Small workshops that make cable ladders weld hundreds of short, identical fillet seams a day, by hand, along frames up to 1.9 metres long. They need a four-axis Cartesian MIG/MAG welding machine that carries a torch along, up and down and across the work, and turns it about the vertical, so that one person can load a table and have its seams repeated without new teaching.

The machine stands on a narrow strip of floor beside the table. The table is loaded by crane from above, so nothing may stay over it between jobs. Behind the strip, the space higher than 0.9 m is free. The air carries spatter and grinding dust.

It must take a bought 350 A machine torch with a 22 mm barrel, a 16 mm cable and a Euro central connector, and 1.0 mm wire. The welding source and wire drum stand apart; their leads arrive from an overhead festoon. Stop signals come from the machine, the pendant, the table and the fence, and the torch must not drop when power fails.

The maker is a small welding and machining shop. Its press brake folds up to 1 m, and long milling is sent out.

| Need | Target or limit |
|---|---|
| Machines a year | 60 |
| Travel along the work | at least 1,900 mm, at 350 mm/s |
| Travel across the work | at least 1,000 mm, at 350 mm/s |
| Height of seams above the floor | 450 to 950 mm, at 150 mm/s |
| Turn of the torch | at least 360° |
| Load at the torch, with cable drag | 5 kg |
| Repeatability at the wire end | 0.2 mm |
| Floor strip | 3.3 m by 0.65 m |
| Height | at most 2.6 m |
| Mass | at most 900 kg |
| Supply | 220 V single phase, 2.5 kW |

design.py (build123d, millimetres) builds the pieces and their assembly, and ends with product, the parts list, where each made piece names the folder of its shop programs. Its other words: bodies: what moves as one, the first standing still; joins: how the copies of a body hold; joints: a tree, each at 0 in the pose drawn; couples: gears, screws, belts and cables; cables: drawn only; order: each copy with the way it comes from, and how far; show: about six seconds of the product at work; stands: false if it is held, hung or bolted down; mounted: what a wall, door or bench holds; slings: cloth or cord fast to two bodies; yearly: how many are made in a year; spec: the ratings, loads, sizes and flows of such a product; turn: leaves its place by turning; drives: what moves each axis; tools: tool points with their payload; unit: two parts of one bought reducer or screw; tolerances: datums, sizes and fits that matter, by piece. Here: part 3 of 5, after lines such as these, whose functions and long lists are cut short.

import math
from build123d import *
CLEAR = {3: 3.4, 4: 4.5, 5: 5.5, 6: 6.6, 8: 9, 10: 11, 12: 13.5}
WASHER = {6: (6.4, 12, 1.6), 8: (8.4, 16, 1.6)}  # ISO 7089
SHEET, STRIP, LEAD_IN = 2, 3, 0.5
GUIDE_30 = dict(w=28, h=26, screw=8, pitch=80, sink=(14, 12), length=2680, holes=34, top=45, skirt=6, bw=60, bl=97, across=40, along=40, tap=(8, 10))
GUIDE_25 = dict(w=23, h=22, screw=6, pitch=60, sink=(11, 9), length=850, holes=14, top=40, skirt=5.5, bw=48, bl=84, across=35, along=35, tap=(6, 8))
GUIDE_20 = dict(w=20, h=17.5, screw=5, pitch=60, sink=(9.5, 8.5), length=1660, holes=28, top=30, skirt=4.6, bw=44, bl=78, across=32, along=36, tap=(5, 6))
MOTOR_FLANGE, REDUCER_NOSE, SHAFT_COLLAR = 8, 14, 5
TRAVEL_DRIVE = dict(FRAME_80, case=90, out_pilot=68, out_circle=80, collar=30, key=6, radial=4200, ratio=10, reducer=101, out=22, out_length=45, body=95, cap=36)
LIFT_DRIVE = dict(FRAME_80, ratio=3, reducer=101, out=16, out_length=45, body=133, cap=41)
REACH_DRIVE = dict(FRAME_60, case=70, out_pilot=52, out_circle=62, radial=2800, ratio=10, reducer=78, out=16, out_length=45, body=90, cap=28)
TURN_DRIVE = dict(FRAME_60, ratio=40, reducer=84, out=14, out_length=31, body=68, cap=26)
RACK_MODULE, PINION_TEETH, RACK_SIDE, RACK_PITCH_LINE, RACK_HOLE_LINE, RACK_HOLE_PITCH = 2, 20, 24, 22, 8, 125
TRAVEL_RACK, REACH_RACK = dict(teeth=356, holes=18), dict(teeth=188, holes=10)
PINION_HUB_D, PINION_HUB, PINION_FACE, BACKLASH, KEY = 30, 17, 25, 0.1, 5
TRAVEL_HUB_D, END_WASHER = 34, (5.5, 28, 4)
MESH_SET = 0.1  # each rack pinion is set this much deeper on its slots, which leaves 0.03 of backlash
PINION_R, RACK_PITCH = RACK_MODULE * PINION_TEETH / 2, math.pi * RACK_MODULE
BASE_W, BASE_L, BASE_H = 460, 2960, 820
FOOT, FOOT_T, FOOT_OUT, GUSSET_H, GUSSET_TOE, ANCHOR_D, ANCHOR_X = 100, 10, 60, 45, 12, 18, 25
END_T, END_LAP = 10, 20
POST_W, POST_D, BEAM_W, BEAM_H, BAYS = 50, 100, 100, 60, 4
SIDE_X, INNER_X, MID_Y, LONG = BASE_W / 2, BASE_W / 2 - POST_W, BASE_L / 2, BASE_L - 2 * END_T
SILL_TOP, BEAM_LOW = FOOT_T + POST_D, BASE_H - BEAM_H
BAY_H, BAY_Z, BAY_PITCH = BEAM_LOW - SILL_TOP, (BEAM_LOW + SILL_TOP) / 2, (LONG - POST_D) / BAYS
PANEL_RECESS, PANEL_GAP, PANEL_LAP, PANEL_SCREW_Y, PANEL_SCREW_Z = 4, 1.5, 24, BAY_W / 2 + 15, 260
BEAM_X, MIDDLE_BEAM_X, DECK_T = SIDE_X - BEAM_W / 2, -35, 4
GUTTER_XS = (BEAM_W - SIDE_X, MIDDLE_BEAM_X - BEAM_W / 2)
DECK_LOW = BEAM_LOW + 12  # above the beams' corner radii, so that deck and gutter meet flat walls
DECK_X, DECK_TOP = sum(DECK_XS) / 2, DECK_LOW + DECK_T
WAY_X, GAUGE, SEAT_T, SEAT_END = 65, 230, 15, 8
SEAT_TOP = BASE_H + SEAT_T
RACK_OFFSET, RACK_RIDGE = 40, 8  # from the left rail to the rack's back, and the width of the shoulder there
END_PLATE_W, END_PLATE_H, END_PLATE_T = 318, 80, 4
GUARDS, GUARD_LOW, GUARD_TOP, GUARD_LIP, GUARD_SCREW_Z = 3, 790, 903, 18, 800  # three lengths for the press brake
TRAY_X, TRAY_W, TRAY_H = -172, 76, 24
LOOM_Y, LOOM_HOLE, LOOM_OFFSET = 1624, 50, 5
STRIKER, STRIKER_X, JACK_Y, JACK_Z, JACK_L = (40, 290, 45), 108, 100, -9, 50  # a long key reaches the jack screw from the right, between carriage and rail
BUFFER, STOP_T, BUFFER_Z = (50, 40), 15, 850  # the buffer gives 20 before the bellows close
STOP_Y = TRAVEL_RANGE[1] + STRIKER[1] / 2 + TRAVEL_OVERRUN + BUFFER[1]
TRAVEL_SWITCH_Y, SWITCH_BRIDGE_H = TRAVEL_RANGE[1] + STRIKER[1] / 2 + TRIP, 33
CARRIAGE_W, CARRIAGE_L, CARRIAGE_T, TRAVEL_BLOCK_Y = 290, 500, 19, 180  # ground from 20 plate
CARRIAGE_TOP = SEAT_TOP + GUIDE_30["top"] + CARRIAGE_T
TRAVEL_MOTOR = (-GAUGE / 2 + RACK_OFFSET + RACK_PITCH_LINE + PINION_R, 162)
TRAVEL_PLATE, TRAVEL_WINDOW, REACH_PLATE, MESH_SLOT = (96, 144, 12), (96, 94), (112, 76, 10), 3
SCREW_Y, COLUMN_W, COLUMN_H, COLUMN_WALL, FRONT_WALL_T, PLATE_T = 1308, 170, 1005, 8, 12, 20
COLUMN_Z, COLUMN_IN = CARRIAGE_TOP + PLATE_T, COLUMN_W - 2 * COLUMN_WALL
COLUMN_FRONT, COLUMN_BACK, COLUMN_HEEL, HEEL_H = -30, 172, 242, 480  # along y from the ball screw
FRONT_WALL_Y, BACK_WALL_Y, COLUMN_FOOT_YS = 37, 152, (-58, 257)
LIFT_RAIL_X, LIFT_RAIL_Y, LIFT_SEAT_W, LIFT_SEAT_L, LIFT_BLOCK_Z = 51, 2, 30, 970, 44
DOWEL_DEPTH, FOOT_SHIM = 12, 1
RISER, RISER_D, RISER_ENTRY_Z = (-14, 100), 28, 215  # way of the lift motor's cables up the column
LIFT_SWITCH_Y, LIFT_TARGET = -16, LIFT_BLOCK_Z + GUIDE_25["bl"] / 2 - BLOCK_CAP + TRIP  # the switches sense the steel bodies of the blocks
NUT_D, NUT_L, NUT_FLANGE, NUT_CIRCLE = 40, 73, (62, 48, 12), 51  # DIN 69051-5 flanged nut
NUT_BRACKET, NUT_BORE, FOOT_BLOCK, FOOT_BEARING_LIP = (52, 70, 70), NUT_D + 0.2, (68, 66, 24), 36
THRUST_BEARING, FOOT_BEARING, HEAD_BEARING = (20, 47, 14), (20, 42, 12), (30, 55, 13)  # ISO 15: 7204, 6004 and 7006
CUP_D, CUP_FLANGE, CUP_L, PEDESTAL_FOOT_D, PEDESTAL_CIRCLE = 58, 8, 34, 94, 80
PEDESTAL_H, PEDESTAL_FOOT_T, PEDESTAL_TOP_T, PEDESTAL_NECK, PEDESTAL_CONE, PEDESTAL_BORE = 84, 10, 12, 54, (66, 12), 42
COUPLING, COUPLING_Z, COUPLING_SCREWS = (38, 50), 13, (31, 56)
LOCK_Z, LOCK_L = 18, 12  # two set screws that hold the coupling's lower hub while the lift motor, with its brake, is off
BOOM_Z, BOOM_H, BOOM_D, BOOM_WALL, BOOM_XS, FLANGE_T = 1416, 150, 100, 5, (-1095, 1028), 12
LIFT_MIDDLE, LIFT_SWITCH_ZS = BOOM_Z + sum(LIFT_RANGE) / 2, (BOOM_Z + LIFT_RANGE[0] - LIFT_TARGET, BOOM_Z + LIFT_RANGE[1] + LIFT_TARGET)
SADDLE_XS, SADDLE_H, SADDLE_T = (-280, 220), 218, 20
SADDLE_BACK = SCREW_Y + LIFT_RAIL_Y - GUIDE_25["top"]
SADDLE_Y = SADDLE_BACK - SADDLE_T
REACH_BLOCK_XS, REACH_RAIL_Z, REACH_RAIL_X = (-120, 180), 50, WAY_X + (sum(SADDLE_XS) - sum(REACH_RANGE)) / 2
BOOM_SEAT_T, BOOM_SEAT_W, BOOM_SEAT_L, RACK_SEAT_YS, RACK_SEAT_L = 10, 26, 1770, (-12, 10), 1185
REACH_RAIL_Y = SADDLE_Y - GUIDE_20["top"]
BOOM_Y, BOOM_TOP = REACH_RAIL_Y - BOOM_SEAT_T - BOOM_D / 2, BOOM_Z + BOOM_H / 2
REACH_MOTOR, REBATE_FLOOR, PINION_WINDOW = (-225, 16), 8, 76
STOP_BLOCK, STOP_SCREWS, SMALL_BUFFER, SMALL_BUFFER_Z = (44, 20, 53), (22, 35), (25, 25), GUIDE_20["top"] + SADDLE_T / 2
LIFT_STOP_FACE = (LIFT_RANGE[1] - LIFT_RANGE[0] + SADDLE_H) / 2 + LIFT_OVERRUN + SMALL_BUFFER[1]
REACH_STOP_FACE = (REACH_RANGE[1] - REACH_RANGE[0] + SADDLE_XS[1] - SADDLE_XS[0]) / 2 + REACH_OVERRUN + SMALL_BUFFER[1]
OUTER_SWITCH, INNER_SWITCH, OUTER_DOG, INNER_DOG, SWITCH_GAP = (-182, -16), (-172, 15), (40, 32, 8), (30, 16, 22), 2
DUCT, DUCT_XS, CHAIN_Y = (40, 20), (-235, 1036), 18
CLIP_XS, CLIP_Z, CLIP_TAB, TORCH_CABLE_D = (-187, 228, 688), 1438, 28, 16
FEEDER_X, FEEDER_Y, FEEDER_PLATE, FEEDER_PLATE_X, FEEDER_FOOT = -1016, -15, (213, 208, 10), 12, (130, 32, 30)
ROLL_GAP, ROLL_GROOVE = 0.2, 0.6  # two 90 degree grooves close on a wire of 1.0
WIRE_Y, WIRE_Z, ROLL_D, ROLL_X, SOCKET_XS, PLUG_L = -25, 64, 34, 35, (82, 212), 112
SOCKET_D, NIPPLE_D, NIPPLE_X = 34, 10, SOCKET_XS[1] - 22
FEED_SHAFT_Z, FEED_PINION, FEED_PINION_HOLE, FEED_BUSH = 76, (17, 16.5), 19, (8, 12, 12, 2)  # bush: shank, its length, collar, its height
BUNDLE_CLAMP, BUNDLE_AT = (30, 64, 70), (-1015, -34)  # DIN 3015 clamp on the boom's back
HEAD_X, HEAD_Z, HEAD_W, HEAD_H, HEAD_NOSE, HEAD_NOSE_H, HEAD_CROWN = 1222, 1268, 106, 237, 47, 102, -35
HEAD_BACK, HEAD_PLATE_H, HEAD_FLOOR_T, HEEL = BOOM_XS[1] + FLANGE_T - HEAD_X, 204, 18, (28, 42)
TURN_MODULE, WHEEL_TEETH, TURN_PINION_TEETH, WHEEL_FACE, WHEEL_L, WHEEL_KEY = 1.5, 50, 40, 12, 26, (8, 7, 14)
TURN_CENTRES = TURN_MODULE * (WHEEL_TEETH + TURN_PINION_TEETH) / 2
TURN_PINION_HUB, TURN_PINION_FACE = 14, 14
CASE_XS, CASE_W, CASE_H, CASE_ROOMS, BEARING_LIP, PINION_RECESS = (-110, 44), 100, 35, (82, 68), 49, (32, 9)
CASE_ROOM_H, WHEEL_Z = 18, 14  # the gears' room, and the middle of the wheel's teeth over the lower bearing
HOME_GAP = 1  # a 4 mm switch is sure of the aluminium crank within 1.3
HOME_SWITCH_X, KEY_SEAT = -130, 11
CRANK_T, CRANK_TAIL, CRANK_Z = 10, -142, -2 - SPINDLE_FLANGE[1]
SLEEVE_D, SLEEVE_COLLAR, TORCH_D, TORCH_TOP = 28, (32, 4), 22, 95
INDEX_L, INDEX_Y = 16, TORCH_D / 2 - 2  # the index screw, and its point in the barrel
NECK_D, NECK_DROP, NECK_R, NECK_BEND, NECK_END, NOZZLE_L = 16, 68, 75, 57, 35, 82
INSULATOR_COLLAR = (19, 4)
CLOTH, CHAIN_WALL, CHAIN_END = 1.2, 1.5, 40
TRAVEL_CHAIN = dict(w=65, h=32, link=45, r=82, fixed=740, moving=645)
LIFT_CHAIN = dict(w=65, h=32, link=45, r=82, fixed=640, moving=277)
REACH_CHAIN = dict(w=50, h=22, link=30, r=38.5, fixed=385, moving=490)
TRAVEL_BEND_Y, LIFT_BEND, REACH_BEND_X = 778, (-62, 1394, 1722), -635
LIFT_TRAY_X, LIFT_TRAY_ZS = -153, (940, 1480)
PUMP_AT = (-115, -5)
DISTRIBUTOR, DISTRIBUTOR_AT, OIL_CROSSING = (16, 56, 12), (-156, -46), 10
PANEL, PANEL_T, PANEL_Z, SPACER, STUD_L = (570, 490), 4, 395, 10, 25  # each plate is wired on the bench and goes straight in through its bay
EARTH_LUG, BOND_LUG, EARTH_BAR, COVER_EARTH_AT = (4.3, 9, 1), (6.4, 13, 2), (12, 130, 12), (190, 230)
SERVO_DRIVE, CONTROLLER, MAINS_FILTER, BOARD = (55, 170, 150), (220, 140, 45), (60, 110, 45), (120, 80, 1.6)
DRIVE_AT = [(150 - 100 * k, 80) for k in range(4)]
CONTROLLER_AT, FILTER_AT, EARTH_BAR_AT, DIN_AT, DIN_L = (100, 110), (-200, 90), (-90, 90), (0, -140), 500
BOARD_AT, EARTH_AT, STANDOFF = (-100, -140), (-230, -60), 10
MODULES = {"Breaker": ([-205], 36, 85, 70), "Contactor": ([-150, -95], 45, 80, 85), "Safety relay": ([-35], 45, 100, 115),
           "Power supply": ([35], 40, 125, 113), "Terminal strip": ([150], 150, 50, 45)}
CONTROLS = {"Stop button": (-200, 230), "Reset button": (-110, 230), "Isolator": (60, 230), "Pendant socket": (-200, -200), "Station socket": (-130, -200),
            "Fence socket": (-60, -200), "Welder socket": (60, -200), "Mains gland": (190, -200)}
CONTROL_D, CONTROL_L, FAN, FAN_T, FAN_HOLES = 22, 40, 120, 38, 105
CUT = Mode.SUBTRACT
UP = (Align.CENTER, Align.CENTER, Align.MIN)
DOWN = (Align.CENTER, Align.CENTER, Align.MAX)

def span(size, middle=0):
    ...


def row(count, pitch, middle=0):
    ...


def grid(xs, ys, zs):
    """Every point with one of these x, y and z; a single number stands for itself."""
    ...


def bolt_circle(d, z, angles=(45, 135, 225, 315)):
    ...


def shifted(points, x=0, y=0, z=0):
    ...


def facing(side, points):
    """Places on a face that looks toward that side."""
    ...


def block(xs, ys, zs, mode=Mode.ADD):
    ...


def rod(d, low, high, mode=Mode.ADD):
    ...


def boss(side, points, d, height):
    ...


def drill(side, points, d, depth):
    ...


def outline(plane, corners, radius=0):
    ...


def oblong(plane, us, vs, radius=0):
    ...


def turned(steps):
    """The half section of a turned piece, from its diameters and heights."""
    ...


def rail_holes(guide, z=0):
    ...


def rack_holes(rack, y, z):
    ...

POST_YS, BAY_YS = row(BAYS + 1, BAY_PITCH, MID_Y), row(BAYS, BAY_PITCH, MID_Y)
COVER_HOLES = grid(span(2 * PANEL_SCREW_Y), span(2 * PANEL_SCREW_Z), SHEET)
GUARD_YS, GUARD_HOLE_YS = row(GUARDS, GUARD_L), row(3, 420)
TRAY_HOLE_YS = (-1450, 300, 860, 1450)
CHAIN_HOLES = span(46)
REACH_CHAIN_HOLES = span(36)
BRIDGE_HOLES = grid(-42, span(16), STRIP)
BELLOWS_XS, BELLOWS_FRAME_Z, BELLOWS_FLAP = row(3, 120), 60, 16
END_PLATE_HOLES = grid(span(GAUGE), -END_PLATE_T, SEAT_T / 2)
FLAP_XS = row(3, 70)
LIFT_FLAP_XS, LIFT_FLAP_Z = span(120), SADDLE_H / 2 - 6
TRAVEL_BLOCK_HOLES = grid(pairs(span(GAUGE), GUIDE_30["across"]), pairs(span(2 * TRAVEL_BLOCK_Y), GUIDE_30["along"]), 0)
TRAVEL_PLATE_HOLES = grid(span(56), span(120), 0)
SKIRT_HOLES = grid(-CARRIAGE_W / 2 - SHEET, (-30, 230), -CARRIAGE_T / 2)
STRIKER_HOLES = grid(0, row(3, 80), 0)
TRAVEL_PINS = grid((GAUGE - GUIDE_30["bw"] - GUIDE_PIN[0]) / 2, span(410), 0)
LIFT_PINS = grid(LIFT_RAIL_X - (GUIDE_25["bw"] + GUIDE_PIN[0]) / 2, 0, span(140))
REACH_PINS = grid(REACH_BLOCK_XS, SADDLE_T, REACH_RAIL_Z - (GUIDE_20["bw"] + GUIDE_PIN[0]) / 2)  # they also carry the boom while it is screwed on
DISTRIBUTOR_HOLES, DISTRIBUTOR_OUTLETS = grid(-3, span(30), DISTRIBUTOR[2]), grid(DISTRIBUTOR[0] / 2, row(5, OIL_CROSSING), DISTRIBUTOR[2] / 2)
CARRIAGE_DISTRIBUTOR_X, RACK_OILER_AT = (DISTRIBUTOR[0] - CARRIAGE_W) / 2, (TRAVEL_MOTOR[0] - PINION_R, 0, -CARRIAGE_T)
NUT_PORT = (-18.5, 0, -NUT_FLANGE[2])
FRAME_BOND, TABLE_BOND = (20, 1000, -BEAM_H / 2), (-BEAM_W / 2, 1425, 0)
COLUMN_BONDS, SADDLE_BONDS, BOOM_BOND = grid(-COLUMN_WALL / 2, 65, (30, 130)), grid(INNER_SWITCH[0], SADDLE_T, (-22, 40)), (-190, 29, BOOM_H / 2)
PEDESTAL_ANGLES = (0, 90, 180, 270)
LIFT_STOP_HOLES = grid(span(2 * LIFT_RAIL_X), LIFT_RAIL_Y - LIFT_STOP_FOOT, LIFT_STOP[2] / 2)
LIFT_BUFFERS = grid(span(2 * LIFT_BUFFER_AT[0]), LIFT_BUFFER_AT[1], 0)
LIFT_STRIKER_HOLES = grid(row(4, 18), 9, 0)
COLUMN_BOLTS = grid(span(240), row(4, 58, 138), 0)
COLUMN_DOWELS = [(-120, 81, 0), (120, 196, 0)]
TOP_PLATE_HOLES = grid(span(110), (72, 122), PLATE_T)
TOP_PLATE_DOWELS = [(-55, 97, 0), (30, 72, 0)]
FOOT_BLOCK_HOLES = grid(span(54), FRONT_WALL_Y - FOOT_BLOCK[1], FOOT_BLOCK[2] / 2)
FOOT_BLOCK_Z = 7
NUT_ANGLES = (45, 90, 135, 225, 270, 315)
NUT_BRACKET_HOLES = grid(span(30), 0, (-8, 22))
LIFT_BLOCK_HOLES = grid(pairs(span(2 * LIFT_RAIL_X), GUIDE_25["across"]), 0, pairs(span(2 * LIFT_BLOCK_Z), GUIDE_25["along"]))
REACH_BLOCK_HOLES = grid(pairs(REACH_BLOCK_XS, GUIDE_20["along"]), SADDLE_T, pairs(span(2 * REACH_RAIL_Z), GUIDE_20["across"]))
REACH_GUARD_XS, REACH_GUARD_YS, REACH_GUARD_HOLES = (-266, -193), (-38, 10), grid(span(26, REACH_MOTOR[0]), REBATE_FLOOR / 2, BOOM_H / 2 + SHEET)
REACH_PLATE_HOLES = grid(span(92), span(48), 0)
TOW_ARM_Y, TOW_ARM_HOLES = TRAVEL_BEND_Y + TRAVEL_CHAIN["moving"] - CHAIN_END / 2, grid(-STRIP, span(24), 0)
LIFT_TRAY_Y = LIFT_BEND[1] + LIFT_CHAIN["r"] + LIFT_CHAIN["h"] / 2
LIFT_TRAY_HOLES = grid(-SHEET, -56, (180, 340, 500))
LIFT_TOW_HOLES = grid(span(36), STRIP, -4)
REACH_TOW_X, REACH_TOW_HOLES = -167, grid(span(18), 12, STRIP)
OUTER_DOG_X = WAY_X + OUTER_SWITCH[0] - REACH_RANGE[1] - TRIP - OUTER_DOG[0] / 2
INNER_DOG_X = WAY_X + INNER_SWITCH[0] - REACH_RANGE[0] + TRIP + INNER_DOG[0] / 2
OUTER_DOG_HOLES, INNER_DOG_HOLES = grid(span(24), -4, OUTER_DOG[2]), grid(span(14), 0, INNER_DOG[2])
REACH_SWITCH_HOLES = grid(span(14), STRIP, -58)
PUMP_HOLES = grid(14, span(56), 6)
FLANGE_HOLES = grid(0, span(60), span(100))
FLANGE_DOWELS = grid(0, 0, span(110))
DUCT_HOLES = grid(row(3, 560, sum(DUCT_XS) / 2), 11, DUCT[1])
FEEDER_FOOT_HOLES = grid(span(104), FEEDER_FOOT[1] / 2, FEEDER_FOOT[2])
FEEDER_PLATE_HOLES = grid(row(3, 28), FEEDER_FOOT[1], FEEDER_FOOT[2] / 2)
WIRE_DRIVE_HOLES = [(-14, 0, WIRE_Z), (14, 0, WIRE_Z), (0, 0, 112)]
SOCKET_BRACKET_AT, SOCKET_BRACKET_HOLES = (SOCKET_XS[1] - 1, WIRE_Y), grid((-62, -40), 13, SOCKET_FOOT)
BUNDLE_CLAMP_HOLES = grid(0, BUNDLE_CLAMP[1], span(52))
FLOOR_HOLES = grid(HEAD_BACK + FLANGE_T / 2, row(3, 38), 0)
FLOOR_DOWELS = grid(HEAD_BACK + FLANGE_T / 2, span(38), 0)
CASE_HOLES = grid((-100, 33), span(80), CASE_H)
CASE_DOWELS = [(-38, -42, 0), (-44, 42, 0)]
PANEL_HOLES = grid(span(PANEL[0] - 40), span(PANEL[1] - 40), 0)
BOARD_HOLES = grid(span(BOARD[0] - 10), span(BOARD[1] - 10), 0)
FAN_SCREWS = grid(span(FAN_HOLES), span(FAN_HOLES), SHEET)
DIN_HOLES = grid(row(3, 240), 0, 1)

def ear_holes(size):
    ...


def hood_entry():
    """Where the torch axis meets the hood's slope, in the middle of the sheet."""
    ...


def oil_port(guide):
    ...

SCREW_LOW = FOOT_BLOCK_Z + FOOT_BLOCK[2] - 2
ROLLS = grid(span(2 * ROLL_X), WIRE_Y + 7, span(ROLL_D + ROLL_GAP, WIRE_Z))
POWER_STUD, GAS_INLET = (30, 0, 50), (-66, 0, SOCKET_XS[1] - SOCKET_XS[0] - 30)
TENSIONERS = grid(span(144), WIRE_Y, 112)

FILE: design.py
def make_wire_drive():
    back = -FEEDER_PLATE[2] / 2
    with BuildPart() as drive:
        extrude(outline(Plane.XZ.offset(-back), [(-82, 8), (82, 8), (82, 100), (16, 104), (12, 122), (-12, 122), (-16, 104), (-82, 100)], 4), 8, dir=(0, -1, 0))
        for x, _, top in TENSIONERS:  # guide posts, pressure arms and tension rods
            block(span(20, x), (WIRE_Y - 10, back), (40, 86))
            block((x / 4, x * 1.12), (WIRE_Y - 10, back - 4), (top - 4, top))
            block(span(20, x), (WIRE_Y - 10, back - 4), (top - 14, top))
            boss("+Z", [(x, WIRE_Y, 80)], 6, 56)
        block(span(14), (WIRE_Y - 8, back), (20, 86))
        boss("-Y", shifted(ROLLS, y=6), 14, 6)
        boss("-Y", ROLLS, 8, 14)
        drill("-Y", shifted(ROLLS, y=-14), 5, 12)
        drill("+X", [(SOCKET_XS[0], WIRE_Y, WIRE_Z)], 10, 14)
        boss("-X", [(-82, WIRE_Y, WIRE_Z)], 12, 14)  # wire inlet
        drill("+Y", [(0, back, FEED_SHAFT_Z)], FEED_PINION_HOLE, 8)
        drill("+Y", shifted(WIRE_DRIVE_HOLES, y=back), FEED_BUSH[0] + 0.2, 8)
    return drive.part


def make_feed_bush():
    d, length, collar, h = FEED_BUSH
    with BuildPart() as bush:
        revolve(turned([(5.2, -length), (d, -length), (d, 0), (collar, 0), (collar, h), (5.2, h)]), Axis.Z)
    return bush.part


def feed_shaft(plane, d):
    with BuildSketch(plane) as sketch:
        Circle(d / 2)
        with Locations((d - 1, 0)):  # driving flat
            Rectangle(d, d, mode=CUT)
    return sketch.sketch


def make_feed_pinion():
    """Caps the gearmotor's shaft; its teeth are left off."""
    d, length = FEED_PINION
    with BuildPart() as pinion:
        rod(d, 0, length)
        extrude(feed_shaft(Plane.XY, 9.96), length - 2.5, mode=CUT)
    return pinion.part


def make_feed_roll():
    with BuildPart() as roll:
        revolve(turned([(8, 0), (ROLL_D, 0), (ROLL_D, 7 - ROLL_GROOVE), (ROLL_D - 2 * ROLL_GROOVE, 7), (ROLL_D, 7 + ROLL_GROOVE), (ROLL_D, 14), (8, 14)]), Axis.Z)
    return roll.part


def make_tension_knob():
    with BuildPart() as knob:
        rod(22, 0, 42)
        with Locations((0, 0, 18)), PolarLocations(12, 10):
            Cylinder(2, 24, align=UP, mode=CUT)
        rod(6, 0, 30, CUT)
    return knob.part


def make_torch_socket():
    """Euro central connector along z, with its gas nipple and its stud for the welding lead."""
    length = SOCKET_XS[1] - SOCKET_XS[0]
    with BuildPart() as socket:
        revolve(turned([(0, -12), (10, -12), (10, 0), (14, 0), (14, 36), (SOCKET_D, 36), (SOCKET_D, length), (16, length), (16, length - 14), (0, length - 14)]), Axis.Z)
        boss("-X", [(0, 0, NIPPLE_X - SOCKET_XS[0])], NIPPLE_D, 70)
        boss("-X", [(-58, 0, NIPPLE_X - SOCKET_XS[0])], 16, 24)
        boss("+X", [(0, 0, POWER_STUD[2])], 10, POWER_STUD[0])
    return socket.part


def make_torch_plug():
    with BuildPart() as plug:
        revolve(turned([(0, -12), (16, -12), (16, 0), (46, 0), (46, 24), (42, 26), (40, 80), (34, PLUG_L - 8), (22, PLUG_L), (0, PLUG_L)]), Axis.Z)
    return plug.part


def make_feed_motor():
    face = FEEDER_PLATE[2] / 2
    with BuildPart() as motor:
        extrude(oblong(Plane.XZ.offset(-face), span(70), (44, 122), 12), 100, dir=(0, 1, 0))  # worm gearbox
        boss("-X", [(35, 84, 28)], 50, 90)
        boss("-X", [(-45, 84, 28)], 66, 140)
        fillet(motor.edges().sort_by(Axis.X)[0], 14)
        extrude(feed_shaft(Plane((0, face, FEED_SHAFT_Z), x_dir=(1, 0, 0), z_dir=(0, -1, 0)), 10), 15)
        drill("-Y", shifted(WIRE_DRIVE_HOLES, y=face), 5, 12)
    return motor.part


NECK_TIP = Pos(NECK_R, 0, -NECK_DROP) * Rot(0, -NECK_BEND, 0) * Pos(-NECK_R, 0, -NECK_END) * Rot(180, 0, 0)


def make_torch():
    with BuildPart() as torch:
        with BuildLine(Plane.XZ):
            drop = Line((0, 0), (0, -NECK_DROP))
            bend = JernArc(drop @ 1, drop % 1, NECK_R, NECK_BEND)
            Line(bend @ 1, bend @ 1 + (bend % 1) * NECK_END)
        with BuildSketch():
            Circle(NECK_D / 2)
        sweep()
        revolve(turned([(0, -62), (18, -62), (TORCH_D, -56), (TORCH_D, TORCH_TOP - 25), (18, TORCH_TOP), (0, TORCH_TOP)]), Axis.Z)
        for x, z, length, lean in ((10, -45, 34, 0), (14, -94, 32, -20)):  # the two swellings of the neck's jacket
            with BuildSketch(Plane.XZ):
                with Locations((x, z)):
                    SlotOverall(length, 14, rotation=90 - lean)
            extrude(amount=5, both=True)
        with Locations(*facing("+Y", [(0, INDEX_Y, 0)])):  # spotted for the index screw
            Cone(0.75, 3.75, 3, align=UP, mode=CUT)
        with Locations(NECK_TIP):
            Cylinder(10, 16, align=DOWN)
            Cylinder(6, 14, align=UP)
            Cylinder(5, 56, align=UP)  # tip adaptor
        with Locations(NECK_TIP * Pos(0, 0, 56)):
            Cylinder(3, 9, align=DOWN, mode=CUT)
    return torch.part


def make_nozzle_insulator():
    collar, h = INSULATOR_COLLAR
    with BuildPart() as insulator:
        revolve(turned([(12, 0), (collar, 0), (collar, h), (16, h), (16, 16), (12, 16)]), Axis.Z)
    return insulator.part


def make_gas_nozzle():
    d, low = INSULATOR_COLLAR
    with BuildPart() as nozzle:
        revolve(turned([(16, low), (d, low), (d, 30), (20, 32), (20, NOZZLE_L - 8), (17, NOZZLE_L), (14, NOZZLE_L), (14, 17), (16, 17)]), Axis.Z)
    return nozzle.part


def make_index_screw():
    """Its cone finds the spot in the barrel before the clamp is closed, so that a torch goes back to the same depth and twist."""
    with BuildPart() as screw:
        revolve(turned([(0, 0), (1.5, 0), (6, 2.25), (6, INDEX_L), (0, INDEX_L)]), Axis.Z)
        with BuildSketch(Plane.XY.offset(INDEX_L)):
            RegularPolygon(1.5, 6, major_radius=False)
        extrude(amount=-3.5, mode=CUT)
    return screw.part


def make_contact_tip():
    with BuildPart() as tip:
        revolve(turned([(1.2, -8), (6, -8), (6, 0), (8, 0), (8, 18), (5, 25), (1.2, 25)]), Axis.Z)
    return tip.part


def make_clamp_knob():
    with BuildPart() as knob:
        rod(42, 36, 56)
        fillet(knob.edges().filter_by(GeomType.CIRCLE), 4)
        with PolarLocations(25, 6):
            Cylinder(7, 60, align=UP, mode=CUT)
        rod(18, 0, 36)
        rod(8, -45, 0)
    return knob.part


def make_cabinet_unit(size):
    """A drive, controller or filter on its mounting ears, with a row of plugs on its face."""
    w, h, depth = size
    with BuildPart() as unit:
        Box(w, h, depth - 10, align=UP)
        Box(w, h + 28, SHEET, align=UP)
        with Locations(*grid(0, row(3, h / 3), 0)):
            Box(w - 14, h / 3 - 14, depth, align=UP)
        drill("+Z", ear_holes(size), CLEAR[4], SHEET)
    return unit.part


def make_earth_bar():
    w, length, h = EARTH_BAR
    with BuildPart() as bar:
        Box(w, length, h, align=UP)
        Box(w, length + 28, SHEET, align=UP)
        drill("+Z", ear_holes(EARTH_BAR), CLEAR[4], SHEET)
    return bar.part


def make_bond_lug():
    bore, d, t = BOND_LUG
    with BuildPart() as lug:
        rod(d, 0, t)
        block((0, 8), span(9), (0, t))
        block((8, 18), span(9), (0, 9))  # crimped barrel
        rod(bore, 0, t, CUT)
    return lug.part


def make_weld_stud():
    with BuildPart() as stud:
        rod(7.5, 0, 1)
        rod(6, 0, STUD_L)
    return stud.part


def make_top_hat_rail():
    half = [(13.5, 0), (13.5, 6.5), (17.5, 6.5), (17.5, 7.5), (12.5, 7.5), (12.5, 1)]  # EN 60715, 35 x 7.5
    with BuildPart() as rail:
        extrude(outline(Plane.YZ, half + [(-y, z) for y, z in reversed(half)]), DIN_L / 2, both=True)
        drill("+Z", DIN_HOLES, CLEAR[4], 1)
    return rail.part


def make_module(name):
    _, w, h, depth = MODULES[name]
    with BuildPart() as module:
        block(span(w), span(h), (4, depth))
        block(span(w), span(35), (6.5, 7.5), CUT)  # claws for the EN 60715 rail
        block(span(w), span(34), (4, 6.5), CUT)
    return module.part


def make_standoff():
    with BuildPart() as standoff:
        with BuildSketch():
            RegularPolygon(2.75, 6, major_radius=False)
        extrude(amount=STANDOFF)
        rod(3, -5, 0)
        rod(3, STANDOFF - 7, STANDOFF, CUT)
    return standoff.part


def make_control(*steps):
    """A panel unit: its threaded barrel, and the diameters and heights of what stands before the panel."""
    with BuildPart() as control:
        revolve(turned([(0, -CONTROL_L), (CONTROL_D, -CONTROL_L), (CONTROL_D, 0), *steps, (0, steps[-1][1])]), Axis.Z)
    return control.part


def make_fan(depth):
    with BuildPart() as fan:
        extrude(oblong(Plane.XY, span(FAN), span(FAN), 6), -depth)
        rod(FAN - 6, -depth, 0, CUT)
        rod(44, -depth, 0)
        with Locations((0, 0, -depth / 2)), PolarLocations(39, 7):
            Box(40, 0.9 * depth, 1.5, rotation=(50, 0, 0))
        drill("+Z", shifted(FAN_SCREWS, z=-SHEET), 4, depth)
    return fan.part


def make_air_filter():
    with BuildPart() as frame:
        extrude(oblong(Plane.XY, span(FAN), span(FAN), 6), -10)
        with GridLocations(24, 24, 4, 4):
            Box(21, 21, 10, align=DOWN, mode=CUT)
        drill("+Z", shifted(FAN_SCREWS, z=-SHEET), 4, 10)
    return frame.part


# ================================================================ where each copy stands, and on which body
COPIES, SCREWS = {}, {}


def frame(origin, x, z):
    return Plane(origin, x_dir=x, z_dir=z).location


def place(body, name, *places):
    COPIES.setdefault(name, []).extend((body, at) for at in places)


def fasten(body, name, screw, frames, side, points):
    SCREWS[name] = screw
    place(body, name, *(on * at for on in (frames if isinstance(frames, list) else [frames]) for at in facing(side, points)))


def cap(size, length):
    return "ISO4762", size, length


def button(size, length):
    return "ISO7380", size, length


def places(name):
    return [at for _, at in COPIES[name]]


def place_drive(axis, drive, at, body, output, grip, phase=0):
    """A reducer with its output face at that frame, the servo on it, and their screws."""
    rotor, motor = f"{axis.lower()} rotor", at * Pos(0, 0, drive["reducer"])
    for part in ("nose", "ring", "adapter"):
        place(body, f"{axis} reducer {part}", at)
    place(output, f"{axis} reducer output", at * Rot(0, 0, phase))
    place(rotor, f"{axis} reducer input", at)
    place(body, f"{axis} servo", motor)
    place(rotor, f"{axis} rotor", motor)
    fasten(body, f"{axis} servo screw", cap(drive["screw"], 20), motor, "+Z", bolt_circle(drive["circle"], MOTOR_FLANGE))
    fasten(body, f"{axis} reducer screw", cap(drive["out_screw"], 20 if grip > 8 else 16), at, "-Z", bolt_circle(drive["out_circle"], -grip))


def place_pinion(body, name, at, length):
    hub = at * Pos(0, 0, -SHAFT_COLLAR) * Rot(180, 0, 0)
    place(body, name, hub)
    place(body, "Shaft end washer", hub * Pos(0, 0, length))
    fasten(body, "Pinion screw, thread lock", button(5, 16), hub, "+Z", [(0, 0, length + END_WASHER[2])])


def place_switch(body, at, nut):
    place(body, "Limit switch", at)
    place(body, "Switch nut", at * Pos(0, 0, nut))


def place_bond(body, at, barrel, up):
    lug = frame(at.position, barrel, up)
    place(body, "Bond lug", lug)
    fasten(body, "Bond screw", cap(6, 10), lug, "+Z", [(0, 0, BOND_LUG[2])])


def place_distributor(body, at):
    place(body, "Oil distributor", at)
    fasten(body, "Distributor screw", cap(4, 20), at, "+Z", DISTRIBUTOR_HOLES)


def place_chain(name, chain, at, holes, towed_inside, body, ends):
    """ends: the body at each end, with the sheet that its screws pass to reach their nuts, or 0 where it is tapped."""
    place(body, name, at)
    for (end, sheet), z, run, way in zip(ends.items(), span(2 * chain["r"]), ("fixed", "moving"), (1, 1 if towed_inside else -1)):
        fasten(end, "Chain screw", button(5, 12), at, "+Z" if way > 0 else "-Z", grid(chain[run] - CHAIN_END / 2, holes, z - way * (chain["h"] / 2 - SHEET)))
        if sheet:
            place(end, "Chain nut", *(screw * Pos(0, 0, -SHEET - sheet) * Rot(180, 0, 0) for screw in places("Chain screw")[-2:]))


# ---- base
MIDDLE = Pos(0, MID_Y, 0)
ENDS = [Location(), Pos(0, BASE_L, 0) * Rot(0, 0, 180)]
WAY_ENDS = [Pos(WAY_X, 0, BASE_H) * end * Pos(0, SEAT_END, 0) for end in ENDS]
SIDES = [Rot(0, 0, 0), Rot(0, 0, 180)]
TRAVEL_SEATS = [Pos(x, MID_Y, SEAT_TOP) * Rot(0, 0, -90) for x in span(GAUGE, WAY_X)]
COVERS = [frame((-SIDE_X, y, BAY_Z), (0, -1, 0), (-1, 0, 0)) for y in BAY_YS]
DRIVE_PLATE, PLATE = (frame((SIDE_X - PANEL_RECESS - SHEET - SPACER - PANEL_T, y, PANEL_Z), (0, -1, 0), (-1, 0, 0)) for y in BAY_YS[2:])
FAN_COVER, CONTROL_COVER = COVERS[0], COVERS[3]  # the controls lie beyond the sweep of the boom's tail
place("base", "Foot", *(Pos(0, y, 0) * side * Pos(SIDE_X + FOOT_OUT - FOOT / 2, 0, 0) for y in span(BASE_L - FOOT, MID_Y) for side in SIDES))
place("base", "Foot", *(MIDDLE * side * Pos(SIDE_X + FOOT_T - FOOT / 2, 0, 0) * Rot(0, 0, 180) for side in SIDES))
place("base", "Foot gusset", *(Pos(0, y, FOOT_T) * side * Pos(SIDE_X, 0, 0) for y in span(BASE_L - 2 * FOOT + END_T, MID_Y) for side in SIDES))
place("base", "End frame", *ENDS)
place("base", "End panel", *(end * Pos(0, END_T, BAY_Z) for end in ENDS))
place("base", "Sill", *(Pos(-x, MID_Y, FOOT_T + POST_D / 2) for x in span(BASE_W - POST_W)))
place("base", "Post", *(Pos(-x, y, BAY_Z) for x in span(BASE_W - POST_W) for y in POST_YS))
place("base", "Cross tube", *(Pos(0, y, z - POST_D / 2) * Rot(turn, 0, 0) for z, turn in ((SILL_TOP, 90), (BEAM_LOW, 0)) for y in POST_YS[1:-1]))
place("base", "Cabinet floor", Pos(0, MID_Y, SILL_TOP - (POST_D - POST_W) / 2))
place("base", "Guard beam", Pos(BEAM_X, MID_Y, BASE_H - BEAM_H / 2))
place("base", "Middle beam", Pos(MIDDLE_BEAM_X, MID_Y, BASE_H - BEAM_H / 2))
place("base", "Tray beam", Pos(-BEAM_X, MID_Y, BASE_H - BEAM_H / 2))
place("base", "Deck", Pos(DECK_X, MID_Y, DECK_LOW))
place("base", "Gutter", Pos(sum(GUTTER_XS) / 2, MID_Y, DECK_LOW))
place("base", "Master seat", TRAVEL_SEATS[0])
place("base", "Travel seat", TRAVEL_SEATS[1])
place("base", "Travel rail", *TRAVEL_SEATS)
fasten("base", "Travel rail screw", cap(8, 25), TRAVEL_SEATS, "+Z", rail_holes(GUIDE_30, GUIDE_30["h"] - GUIDE_30["sink"][1]))
place("base", "Travel rack", TRAVEL_SEATS[0] * Pos(-TRAVEL_MOTOR[1], RACK_OFFSET, 0))
fasten("base", "Travel rack screw", cap(6, 30), places("Travel rack"), "+Z", rack_holes(TRAVEL_RACK, RACK_HOLE_LINE, RACK_SIDE - 7))

place("base", "Travel stop", *(Pos(STRIKER_X, y, DECK_TOP) for y in span(2 * STOP_Y + STOP_T, MID_Y)))
place("base", "Travel buffer", *(facing(side, [(STRIKER_X, y, BUFFER_Z)])[0] for side, y in zip(("+Y", "-Y"), span(2 * STOP_Y, MID_Y))))
place("base", "Switch bridge", *(Pos(STRIKER_X, y, DECK_TOP) for y in span(2 * TRAVEL_SWITCH_Y, MID_Y)))
fasten("base", "Bridge screw", button(4, 8), places("Switch bridge"), "+Z", BRIDGE_HOLES)
for switch_at in facing("-Z", grid(STRIKER_X, span(2 * TRAVEL_SWITCH_Y, MID_Y), SEAT_TOP - 2)):
    place_switch("base", switch_at, SEAT_TOP - 2 - DECK_TOP - SWITCH_BRIDGE_H - 4)
place("base", "Side panel", *(Pos(INNER_X, y, BAY_Z) for y in BAY_YS))
place("base", "Control cover", CONTROL_COVER)
place("base", "Service cover", *COVERS[1:3])
place("base", "Fan cover", FAN_COVER)
fasten("base", "Cover screw", button(5, 10), COVERS, "+Z", COVER_HOLES)
place("base", "Side guard", *(Pos(SIDE_X, MID_Y + y, GUARD_SCREW_Z) for y in GUARD_YS))
fasten("base", "Guard screw", button(5, 10), places("Side guard"), "+X", grid(SHEET, GUARD_HOLE_YS, 0))
place("base", "End plate", *WAY_ENDS)
fasten("base", "End plate screw", cap(6, 12), WAY_ENDS, "-Y", END_PLATE_HOLES)
place("base", "Chain tray", Pos(TRAY_X, MID_Y, BASE_H))
place("base", "Loom grommet", Pos(TRAY_X, LOOM_Y, BASE_H + SHEET))
place("base", "Beam grommet", *facing("-Z", [(TRAY_X, LOOM_Y, BEAM_LOW)]))
place("base", "Deck grommet", *places("Switch bridge"))
fasten("base", "Tray screw", button(5, 10), places("Chain tray"), "+Z", grid(0, TRAY_HOLE_YS, SHEET))

# ---- electrics in the base
place("base", "Electrical plate", PLATE)
place("base", "Drive plate", DRIVE_PLATE)
place("base", "Plate nut", *(plate * Pos(hole) for plate in (PLATE, DRIVE_PLATE) for hole in PANEL_HOLES))
for unit_name in ("Weld stud", "Plate spacer"):
    place("base", unit_name, *(at * Pos(0, 0, -PANEL_T - SPACER) for at in places("Plate nut")))
for unit_name, unit_plate, unit_ats, unit_size in (("Servo drive", DRIVE_PLATE, DRIVE_AT, SERVO_DRIVE), ("Controller", PLATE, [CONTROLLER_AT], CONTROLLER),
                                                   ("Mains filter", PLATE, [FILTER_AT], MAINS_FILTER), ("Earth bar", PLATE, [EARTH_BAR_AT], EARTH_BAR)):
    place("base", unit_name, *(unit_plate * Pos(*at) for at in unit_ats))
    fasten("base", "Unit screw", button(4, 8), places(unit_name), "+Z", ear_holes(unit_size))
place("base", "Top-hat rail", PLATE * Pos(*DIN_AT))
fasten("base", "Unit screw", button(4, 8), places("Top-hat rail"), "+Z", DIN_HOLES)
for unit_name, (alongs, *_) in MODULES.items():
    place("base", unit_name, *(PLATE * Pos(*DIN_AT) * Pos(along, 0, 0) for along in alongs))
place("base", "Earth lug", DRIVE_PLATE * Pos(*EARTH_AT), CONTROL_COVER * Pos(*COVER_EARTH_AT) * Rot(180, 0, 0))
fasten("base", "Earth screw", button(4, 10), DRIVE_PLATE, "+Z", [(*EARTH_AT, EARTH_LUG[2])])
fasten("base", "Earth screw", button(4, 10), CONTROL_COVER, "+Z", [(*COVER_EARTH_AT, SHEET)])
place("base", "Earth nut", places("Earth lug")[1] * Pos(0, 0, EARTH_LUG[2]))
place_bond("base", places("Tray beam")[0] * Pos(FRAME_BOND), (1, 0, 0), (0, 0, -1))
place_bond("base", places("Tray beam")[0] * Pos(TABLE_BOND), (0, 1, 0), (-1, 0, 0))
place("base", "Board standoff", *(DRIVE_PLATE * Pos(*BOARD_AT) * Pos(hole) for hole in BOARD_HOLES))
place("base", "Relay board", DRIVE_PLATE * Pos(*BOARD_AT, STANDOFF))
fasten("base", "Board screw", cap(3, 6), places("Relay board"), "+Z", shifted(BOARD_HOLES, z=BOARD[2]))
for unit_name, control_at in CONTROLS.items():
    place("base", unit_name, CONTROL_COVER * Pos(*control_at, SHEET))
    place("base", "Ring nut", CONTROL_COVER * Pos(*control_at) * Rot(180, 0, 0))
place("base", "Air filter", CONTROL_COVER)
place("base", "Fan", FAN_COVER)
fasten("base", "Fan screw", button(4, 10), [CONTROL_COVER, FAN_COVER], "+Z", FAN_SCREWS)

# ---- carriage and travel drive
CARRIAGE = Pos(WAY_X, MID_Y, CARRIAGE_TOP)
TRAVEL_AT = CARRIAGE * Pos(TRAVEL_MOTOR[0] - MESH_SET, TRAVEL_MOTOR[1], -CARRIAGE_T) * Rot(0, 0, 180)
place("carriage", "Travel block", *(seat * side * Pos(-TRAVEL_BLOCK_Y, 0, 0) for seat in TRAVEL_SEATS for side in SIDES))
place("carriage", "Oil fitting", *(at * facing("+X", oil_port(GUIDE_30))[0] for at in places("Travel block")))
place("carriage", "Carriage", CARRIAGE)
place("carriage", "Guide pin", *(CARRIAGE * at for at in facing("-Z", TRAVEL_PINS)))
place_distributor("carriage", CARRIAGE * facing("-Z", [(CARRIAGE_DISTRIBUTOR_X, 0, -CARRIAGE_T)])[0])
place("carriage", "Rack oiler", CARRIAGE * facing("-Z", [RACK_OILER_AT])[0])
fasten("carriage", "Travel block screw", cap(8, 20), CARRIAGE, "+Z", shifted(TRAVEL_BLOCK_HOLES, z=-8.5))
place("carriage", "Striker", Pos(STRIKER_X, MID_Y, CARRIAGE_TOP - CARRIAGE_T))
fasten("carriage", "Striker screw", cap(8, 25), places("Striker"), "+Z", shifted(STRIKER_HOLES, z=CARRIAGE_T - 8.5))
fasten("carriage", "Jack screw", ("ISO4026", 8, JACK_L), CARRIAGE, "+X", [(TRAVEL_MOTOR[0] - MESH_SET + TRAVEL_PLATE[0] / 2 + JACK_L, JACK_Y, JACK_Z - CARRIAGE_T)])
place("carriage", "Travel motor plate", TRAVEL_AT)
place("carriage", "Washer M8", *(TRAVEL_AT * Pos(x, y, CARRIAGE_T) for x, y, _ in TRAVEL_PLATE_HOLES))
fasten("carriage", "Travel plate screw", cap(8, 30), TRAVEL_AT, "+Z", shifted(TRAVEL_PLATE_HOLES, z=CARRIAGE_T + WASHER[8][2]))
place_drive("Travel", TRAVEL_DRIVE, TRAVEL_AT, "carriage", "travel pinion", TRAVEL_PLATE[2])
place_pinion("travel pinion", "Travel pinion", TRAVEL_AT, PINION_HUB + PINION_FACE)
place("carriage", "Pinion guard", CARRIAGE)
fasten("carriage", "Pinion guard screw", button(5, 10), CARRIAGE, "-X", SKIRT_HOLES)
place("carriage", "Tow arm", Pos(WAY_X - CARRIAGE_W / 2, TOW_ARM_Y, CARRIAGE_TOP - CARRIAGE_T / 2))
fasten("carriage", "Tow arm screw", cap(6, 12), places("Tow arm"), "-X", TOW_ARM_HOLES)
TRAVEL_BEND = (TRAY_X, TRAVEL_BEND_Y, BASE_H + SHEET + TRAVEL_CHAIN["h"] / 2 + TRAVEL_CHAIN["r"])
place_chain("Travel drag chain", TRAVEL_CHAIN, Pos(TRAVEL_BEND) * Rot(0, 0, 90), CHAIN_HOLES, True, "carriage", {"base": 0, "carriage": STRIP})
place("carriage", "Travel bellows", *WAY_ENDS)
fasten("base", "Travel bellows screw", button(4, 8), WAY_ENDS, "+Y", grid(BELLOWS_XS, END_PLATE_T, BELLOWS_FRAME_Z))
fasten("carriage", "Travel bellows screw", button(4, 8), CARRIAGE, "+Z", grid(FLAP_XS, span(CARRIAGE_L - BELLOWS_FLAP), SHEET))

# ---- column and lift drive
COLUMN = Pos(WAY_X, SCREW_Y, COLUMN_Z)
COLUMN_TOP = COLUMN * Pos(0, 0, COLUMN_H)
CUP = COLUMN_TOP * Pos(0, 0, PLATE_T)
PEDESTAL = CUP * Pos(0, 0, CUP_FLANGE)
LIFT_AT = PEDESTAL * Pos(0, 0, PEDESTAL_H) * Rot(0, 0, 90)
LIFT_ENDS = [Rot(0, 180, 0), Rot(0, 0, 0)]
LIFT_SEATS = [frame((WAY_X + way * LIFT_RAIL_X, SCREW_Y + LIFT_RAIL_Y, LIFT_MIDDLE), (0, 0, -way), (0, -1, 0)) for way in (-1, 1)]
place("carriage", "Column foot", COLUMN)
fasten("carriage", "Column bolt", cap(12, 35), COLUMN, "+Z", COLUMN_BOLTS)
place("carriage", "Column dowel", *(COLUMN * Pos(x, y, -PLATE_T - DOWEL_DEPTH) for x, y, _ in COLUMN_DOWELS))
place("carriage", "Column left side", COLUMN * Pos((COLUMN_WALL - COLUMN_W) / 2, 0, 0))
place("carriage", "Column right side", COLUMN * Pos((COLUMN_W - COLUMN_WALL) / 2, 0, 0))
place("carriage", "Column front", COLUMN * Pos(0, FRONT_WALL_Y, 0))
place("carriage", "Column back", COLUMN * Pos(0, BACK_WALL_Y, 0))
place("carriage", "Column cap", COLUMN_TOP)
place("carriage", "Lift seat", *LIFT_SEATS)
place("carriage", "Lift rail", *LIFT_SEATS)
fasten("carriage", "Lift rail screw", cap(6, 25), LIFT_SEATS, "+Z", rail_holes(GUIDE_25, GUIDE_25["h"] - GUIDE_25["sink"][1]))
place("carriage", "Lift stop", *(Pos(WAY_X, SCREW_Y, LIFT_MIDDLE) * end * Pos(0, 0, LIFT_STOP_FACE) for end in LIFT_ENDS))
place("carriage", "Small buffer", *(stop * at for stop in places("Lift stop") for at in facing("-Z", LIFT_BUFFERS)))
fasten("carriage", "Lift stop screw", cap(10, 35), places("Lift stop"), "-Y", LIFT_STOP_HOLES)
place("carriage", "Foot bearing block", COLUMN * Pos(0, 0, FOOT_BLOCK_Z))
place("carriage", "Foot shim", *places("Foot bearing block"))
fasten("carriage", "Foot block screw", cap(6, 70), places("Foot bearing block"), "-Y", shifted(FOOT_BLOCK_HOLES, y=6.5))
place("carriage", "Foot bearing outer", COLUMN * Pos(0, 0, SCREW_LOW - FOOT_BEARING[2]))
place("lift screw", "Foot bearing inner", *places("Foot bearing outer"))
place("lift screw", "Ball screw", COLUMN * Rot(0, 0, 90))
place("carriage", "Top plate", COLUMN_TOP)
place("carriage", "Top plate dowel", *(COLUMN_TOP * Pos(x, y, -DOWEL_DEPTH) for x, y, _ in TOP_PLATE_DOWELS))
fasten("carriage", "Top plate screw", cap(10, 25), COLUMN_TOP, "+Z", shifted(TOP_PLATE_HOLES, z=-10.5))
place("carriage", "Bearing cup", CUP)
place("carriage", "Thrust bearing outer", *(CUP * Pos(0, 0, -k * THRUST_BEARING[2]) for k in (2, 1)))
place("lift screw", "Thrust bearing inner", *places("Thrust bearing outer"))
place("lift screw", "Lift locknut", CUP)
place("carriage", "Bearing shim", CUP)
place("lift screw", "Coupling", PEDESTAL * Pos(0, 0, COUPLING_Z) * Rot(0, 0, 90))
place("carriage", "Pedestal", PEDESTAL)
for lock_side, lock_x in zip(("-X", "+X"), span(PEDESTAL_BORE + 1 + 2 * LOCK_L)):  # backed off, clear of the coupling
    fasten("carriage", "Lock screw", ("ISO4026", 8, LOCK_L), PEDESTAL, lock_side, [(lock_x, 0, LOCK_Z)])
fasten("carriage", "Pedestal screw", cap(6, 30), COLUMN_TOP, "-Z", bolt_circle(PEDESTAL_CIRCLE, 6.5, PEDESTAL_ANGLES))
place_drive("Lift", LIFT_DRIVE, LIFT_AT, "carriage", "lift screw", PEDESTAL_TOP_T)
for switch_side, switch_x, switch_z in zip(("-X", "+X"), span(COLUMN_IN, WAY_X), LIFT_SWITCH_ZS):
    place_switch("carriage", facing(switch_side, [(switch_x, SCREW_Y + LIFT_SWITCH_Y, switch_z)])[0], COLUMN_WALL)
place("carriage", "Riser grommet", COLUMN * facing("+Y", [(RISER[0], BACK_WALL_Y + COLUMN_WALL, RISER_ENTRY_Z)])[0])
place("carriage", "Lead grommet", COLUMN * facing("+X", [(COLUMN_W / 2, RISER[1], LIFT_SWITCH_ZS[1] - COLUMN_Z)])[0])
place("carriage", "Lift chain tray", Pos(WAY_X - COLUMN_W / 2, LIFT_TRAY_Y, LIFT_TRAY_ZS[0]))
fasten("carriage", "Lift tray screw", button(5, 10), places("Lift chain tray"), "-X", LIFT_TRAY_HOLES)
place("carriage", "Oil pump", COLUMN * Pos(*PUMP_AT))
fasten("carriage", "Pump screw", cap(5, 16), places("Oil pump"), "+Z", PUMP_HOLES)
for bond_at in COLUMN_BONDS:
    place_bond("carriage", places("Column left side")[0] * Pos(bond_at), (0, -1, 0), (-1, 0, 0))

# ---- saddle and reach drive
SADDLE = Pos(WAY_X, SADDLE_Y, BOOM_Z)
NUT = Pos(WAY_X, SCREW_Y, BOOM_Z - NUT_BRACKET[2] / 2)
REACH_SEATED = SADDLE * frame((REACH_MOTOR[0], REBATE_FLOOR + REACH_PLATE[2], REACH_MOTOR[1]), (0, 0, -1), (0, 1, 0))
REACH_AT = REACH_SEATED * Pos(MESH_SET, 0, 0)
place("saddle", "Lift block", *(frame((x, SCREW_Y + LIFT_RAIL_Y, BOOM_Z + z), (0, 0, z), (0, -1, 0)) for z in span(2 * LIFT_BLOCK_Z) for x in span(2 * LIFT_RAIL_X, WAY_X)))
place("saddle", "Oil fitting", *(at * facing("+X", oil_port(GUIDE_25))[0] for at in places("Lift block")), NUT * facing("-Z", [NUT_PORT])[0])
place("saddle", "Ball nut", NUT)
place("saddle", "Nut bracket", Pos(WAY_X, SCREW_Y, BOOM_Z))
fasten("saddle", "Nut flange screw", cap(6, 25), NUT, "-Z", bolt_circle(NUT_CIRCLE, -NUT_FLANGE[2], NUT_ANGLES))
place("saddle", "Saddle", SADDLE)
place("saddle", "Guide pin", *(SADDLE * at for at in facing("+Y", LIFT_PINS) + facing("-Y", REACH_PINS)))
place("saddle", "Lift striker", *(SADDLE * end * Pos(0, 0, SADDLE_H / 2) for end in LIFT_ENDS))
fasten("saddle", "Lift striker screw", cap(6, 20), places("Lift striker"), "+Z", shifted(LIFT_STRIKER_HOLES, z=-6.5))
place_distributor("saddle", SADDLE * facing("+Y", [(DISTRIBUTOR_AT[0], SADDLE_T, DISTRIBUTOR_AT[1])])[0])
fasten("saddle", "Lift block screw", cap(6, 20), SADDLE, "-Y", shifted(LIFT_BLOCK_HOLES, y=6.5))
fasten("saddle", "Nut bracket screw", cap(8, 20), SADDLE, "-Y", shifted(NUT_BRACKET_HOLES, y=8.5))
place("saddle", "Reach block", *(frame((WAY_X + x, REACH_RAIL_Y, BOOM_Z + z), (-x, 0, 0), (0, 1, 0)) for x in REACH_BLOCK_XS for z in span(2 * REACH_RAIL_Z)))
place("saddle", "Grease nipple", *(at * facing("+X", oil_port(GUIDE_20))[0] * Rot(0, 0, a) for at, a in zip(places("Reach block"), (0, 180, 180, 0))))
fasten("saddle", "Reach block screw", cap(5, 20), SADDLE, "+Y", shifted(REACH_BLOCK_HOLES, y=-5.5))
place("saddle", "Reach motor plate", REACH_AT)
place("saddle", "Washer M6", *(REACH_SEATED * Pos(hole) for hole in REACH_PLATE_HOLES))
fasten("saddle", "Reach plate screw", cap(6, 20), REACH_SEATED, "+Z", shifted(REACH_PLATE_HOLES, z=WASHER[6][2]))
place_drive("Reach", REACH_DRIVE, REACH_AT, "saddle", "reach pinion", REACH_PLATE[2])
place_pinion("reach pinion", "Rack pinion", REACH_AT, PINION_HUB + PINION_FACE)
place("saddle", "Reach guard", SADDLE)
fasten("saddle", "Reach guard screw", button(4, 8), SADDLE, "+Z", REACH_GUARD_HOLES)
place("saddle", "Lift chain bracket", Pos(LIFT_BEND[0], SADDLE_BACK, BOOM_Z))
fasten("saddle", "Bracket screw", button(5, 10), places("Lift chain bracket"), "+Y", LIFT_TOW_HOLES)
place("saddle", "Reach chain bracket", SADDLE * Pos(REACH_TOW_X, 0, BOOM_H / 2))
fasten("saddle", "Bracket screw", button(5, 10), places("Reach chain bracket"), "+Z", REACH_TOW_HOLES)
place("saddle", "Reach switch bracket", SADDLE * Pos(OUTER_SWITCH[0], SADDLE_T, 0))
fasten("saddle", "Bracket screw", button(5, 10), places("Reach switch bracket"), "+Y", REACH_SWITCH_HOLES)
place_switch("saddle", SADDLE * facing("-Z", [(*OUTER_SWITCH, -REACH_RAIL_Z - BOOM_SEAT_W / 2 - OUTER_DOG[2] - SWITCH_GAP)])[0], 21)
INNER_SWITCH_Y = BOOM_Y + BOOM_D / 2 + INNER_DOG[2] + SWITCH_GAP - SADDLE_Y
place_switch("saddle", SADDLE * facing("+Y", [(INNER_SWITCH[0], INNER_SWITCH_Y, INNER_SWITCH[1])])[0], SADDLE_T - INNER_SWITCH_Y)
for bond_at in SADDLE_BONDS:
    place_bond("saddle", SADDLE * Pos(bond_at), (0, 0, 1), (0, 1, 0))
place_chain("Lift drag chain", LIFT_CHAIN, frame(LIFT_BEND, (0, 0, -1), (0, -1, 0)), CHAIN_HOLES, False, "carriage", {"carriage": SHEET, "saddle": STRIP})
place("carriage", "Upper bellows", SADDLE)
place("carriage", "Lower bellows", SADDLE * Rot(0, 180, 0))
fasten("saddle", "Lift bellows screw", button(4, 8), SADDLE, "-Y", grid(LIFT_FLAP_XS, -SHEET, span(2 * LIFT_FLAP_Z)))
fasten("carriage", "Lift bellows screw", button(4, 8), COLUMN, "-Y", grid(span(COLUMN_W - COLUMN_WALL), COLUMN_FRONT - SHEET, (BELLOWS_FLAP / 2, COLUMN_H - BELLOWS_FLAP / 2)))

# ---- boom and wire feeder
BOOM = Pos(0, BOOM_Y, BOOM_Z)
FEEDER = Pos(FEEDER_X, BOOM_Y + FEEDER_Y, BOOM_TOP)
REACH_SEATS = [frame((REACH_RAIL_X, REACH_RAIL_Y, BOOM_Z + way * REACH_RAIL_Z), (way, 0, 0), (0, 1, 0)) for way in (-1, 1)]
REACH_RACK_AT = frame((WAY_X + REACH_MOTOR[0] + 16 * RACK_PITCH, REACH_RAIL_Y, BOOM_Z + REACH_MOTOR[1] - PINION_R - RACK_PITCH_LINE), (-1, 0, 0), (0, 1, 0))
REACH_BEND = (REACH_BEND_X, BOOM_Y + CHAIN_Y, BOOM_TOP + REACH_CHAIN["h"] / 2 + REACH_CHAIN["r"])
place("boom", "Boom", BOOM)
place("boom", "Boom flange", BOOM * Pos(BOOM_XS[1], 0, 0))
place("boom", "Reach seat", *REACH_SEATS)
place("boom", "Reach rail", *REACH_SEATS)
fasten("boom", "Reach rail screw", cap(5, 16), REACH_SEATS, "+Z", rail_holes(GUIDE_20, GUIDE_20["h"] - GUIDE_20["sink"][1]))
place("boom", "Rack seat", REACH_RACK_AT * Pos(0, RACK_HOLE_LINE, 0))
place("boom", "Reach rack", REACH_RACK_AT)
fasten("boom", "Reach rack screw", cap(6, 25), REACH_RACK_AT, "+Z", rack_holes(REACH_RACK, RACK_HOLE_LINE, RACK_SIDE - 7))
place("boom", "Stop block", *(seat * side * Pos(REACH_STOP_FACE, 0, 0) for seat in REACH_SEATS for side in SIDES))
place("boom", "Small buffer", *(stop * facing("-X", [(0, 0, SMALL_BUFFER_Z)])[0] for stop in places("Stop block")))
fasten("boom", "Stop screw", cap(6, 55), places("Stop block"), "+Z", grid(STOP_SCREWS, 0, STOP_BLOCK[2] - 6.5))
place("boom", "Outer dog", frame((OUTER_DOG_X, REACH_RAIL_Y, BOOM_Z - REACH_RAIL_Z - BOOM_SEAT_W / 2), (-1, 0, 0), (0, 0, -1)))
fasten("boom", "Outer dog screw", button(4, 16), places("Outer dog"), "+Z", OUTER_DOG_HOLES)
place("boom", "Inner dog", BOOM * facing("+Y", [(INNER_DOG_X, BOOM_D / 2, INNER_SWITCH[1])])[0])
fasten("boom", "Inner dog screw", cap(5, 25), places("Inner dog"), "+Z", shifted(INNER_DOG_HOLES, z=-5.5))
place_bond("boom", BOOM * Pos(BOOM_BOND), (-1, 0, 0), (0, 0, 1))
place("boom", "Bundle clamp", BOOM * Pos(BUNDLE_AT[0], BOOM_D / 2, BUNDLE_AT[1]))
fasten("boom", "Bundle clamp screw", cap(6, 70), places("Bundle clamp"), "+Y", BUNDLE_CLAMP_HOLES)
place_chain("Reach drag chain", REACH_CHAIN, Pos(REACH_BEND), REACH_CHAIN_HOLES, True, "boom", {"boom": 0, "saddle": STRIP})
place("boom", "Cable duct", Pos(0, BOOM_Y + CHAIN_Y, BOOM_TOP))
fasten("boom", "Duct screw", button(4, 25), places("Cable duct"), "+Z", DUCT_HOLES)
place("boom", "Duct spacer", *(places("Cable duct")[0] * Pos(x, y, 0) for x, y, _ in DUCT_HOLES))
place("boom", "Boom plug", BOOM * Pos(BOOM_XS[0], 0, 0))
place("boom", "Cable clip", *(Pos(x, BOOM_Y - BOOM_D / 2, CLIP_Z + CLIP_TAB) for x in CLIP_XS))
fasten("boom", "Clip screw", button(5, 10), places("Cable clip"), "-Y", [(0, -SHEET, 0)])
place("boom", "Feeder foot", FEEDER * Pos(0, FEEDER_PLATE[2] / 2, 0))
fasten("boom", "Feeder foot screw", cap(5, 35), places("Feeder foot"), "+Z", FEEDER_FOOT_HOLES)
place("boom", "Feeder plate", FEEDER)
fasten("boom", "Feeder plate screw", cap(4, 40), places("Feeder foot"), "+Y", FEEDER_PLATE_HOLES)
place("boom", "Wire drive", FEEDER)
place("boom", "Feed roll", *(FEEDER * at for at in facing("-Y", ROLLS)))
fasten("boom", "Roll screw", button(5, 10), FEEDER, "-Y", shifted(ROLLS, y=-14))
place("boom", "Tension knob", *(FEEDER * Pos(at) for at in TENSIONERS))
place("boom", "Torch socket", FEEDER * facing("+X", [(SOCKET_XS[0], WIRE_Y, WIRE_Z)])[0])
place("boom", "Torch plug", FEEDER * facing("+X", [(SOCKET_XS[1], WIRE_Y, WIRE_Z)])[0])
place("boom", "Feed motor", FEEDER)
place("boom", "Feed pinion", FEEDER * facing("-Y", [(0, FEEDER_PLATE[2] / 2 - 1, FEED_SHAFT_Z)])[0])
place("boom", "Insulating bush", *(FEEDER * at for at in facing("-Y", shifted(WIRE_DRIVE_HOLES, y=-FEEDER_PLATE[2] / 2 - 8))))
fasten("boom", "Wire drive screw", cap(5, 30), places("Insulating bush"), "+Z", [(0, 0, FEED_BUSH[3])])
place("boom", "Socket bracket", FEEDER * Pos(*SOCKET_BRACKET_AT))
fasten("boom", "Socket bracket screw", cap(5, 20), places("Socket bracket"), "+Z", SOCKET_BRACKET_HOLES)

# ---- head
HEAD = Pos(HEAD_X, BOOM_Y, HEAD_Z)
CASE = HEAD * Pos(0, 0, HEAD_FLOOR_T)
TURN_AT = CASE * Pos(-TURN_CENTRES, 0, CASE_H) * Rot(0, 0, 180)
place("boom", "Head plate", CASE * Pos(HEAD_BACK, 0, 0))
place("boom", "Head gusset", *(CASE * Pos(HEAD_BACK, y, 0) for y in span(HEAD_W - 2 * FLANGE_T)))
fasten("boom", "Head screw", cap(8, 25), BOOM, "+X", shifted(FLANGE_HOLES, BOOM_XS[1] + 2 * FLANGE_T))
place("boom", "Head floor", HEAD)
fasten("boom", "Head floor screw", cap(6, 30), HEAD, "-Z", FLOOR_HOLES)
place("boom", "Flange dowel", *(BOOM * at for at in facing("+X", shifted(FLANGE_DOWELS, BOOM_XS[1]))))
place("boom", "Floor dowel", *(CASE * Pos(x, y, -DOWEL_DEPTH) for x, y, _ in FLOOR_DOWELS))
place("boom", "Gear case", CASE)
place("boom", "Case dowel", *(CASE * Pos(x, y, -DOWEL_DEPTH) for x, y, _ in CASE_DOWELS))
fasten("boom", "Case screw", cap(6, 50), CASE, "+Z", CASE_HOLES)
place("boom", "Spindle bearing outer", HEAD, CASE * Pos(0, 0, CASE_H - HEAD_BEARING[2]))
place("torch", "Spindle bearing inner", *places("Spindle bearing outer"))
place_drive("Turn", TURN_DRIVE, TURN_AT, "boom", "turn pinion", CASE_H - CASE_ROOM_H - 5.5, 180 / TURN_PINION_TEETH)
place_pinion("turn pinion", "Turn pinion", places("Turn reducer output")[0], TURN_PINION_HUB + TURN_PINION_FACE)
place_switch("boom", HEAD * Pos(HOME_SWITCH_X, 0, CRANK_Z + HOME_GAP), HEAD_FLOOR_T - CRANK_Z - HOME_GAP)
place("boom", "Head hood", HEAD)
place("boom", "Hood trim", HEAD * hood_entry().location)
place("boom", "Head cheek", *(HEAD * Pos(0, y, 0) for y in span(HEAD_W + SHEET)))
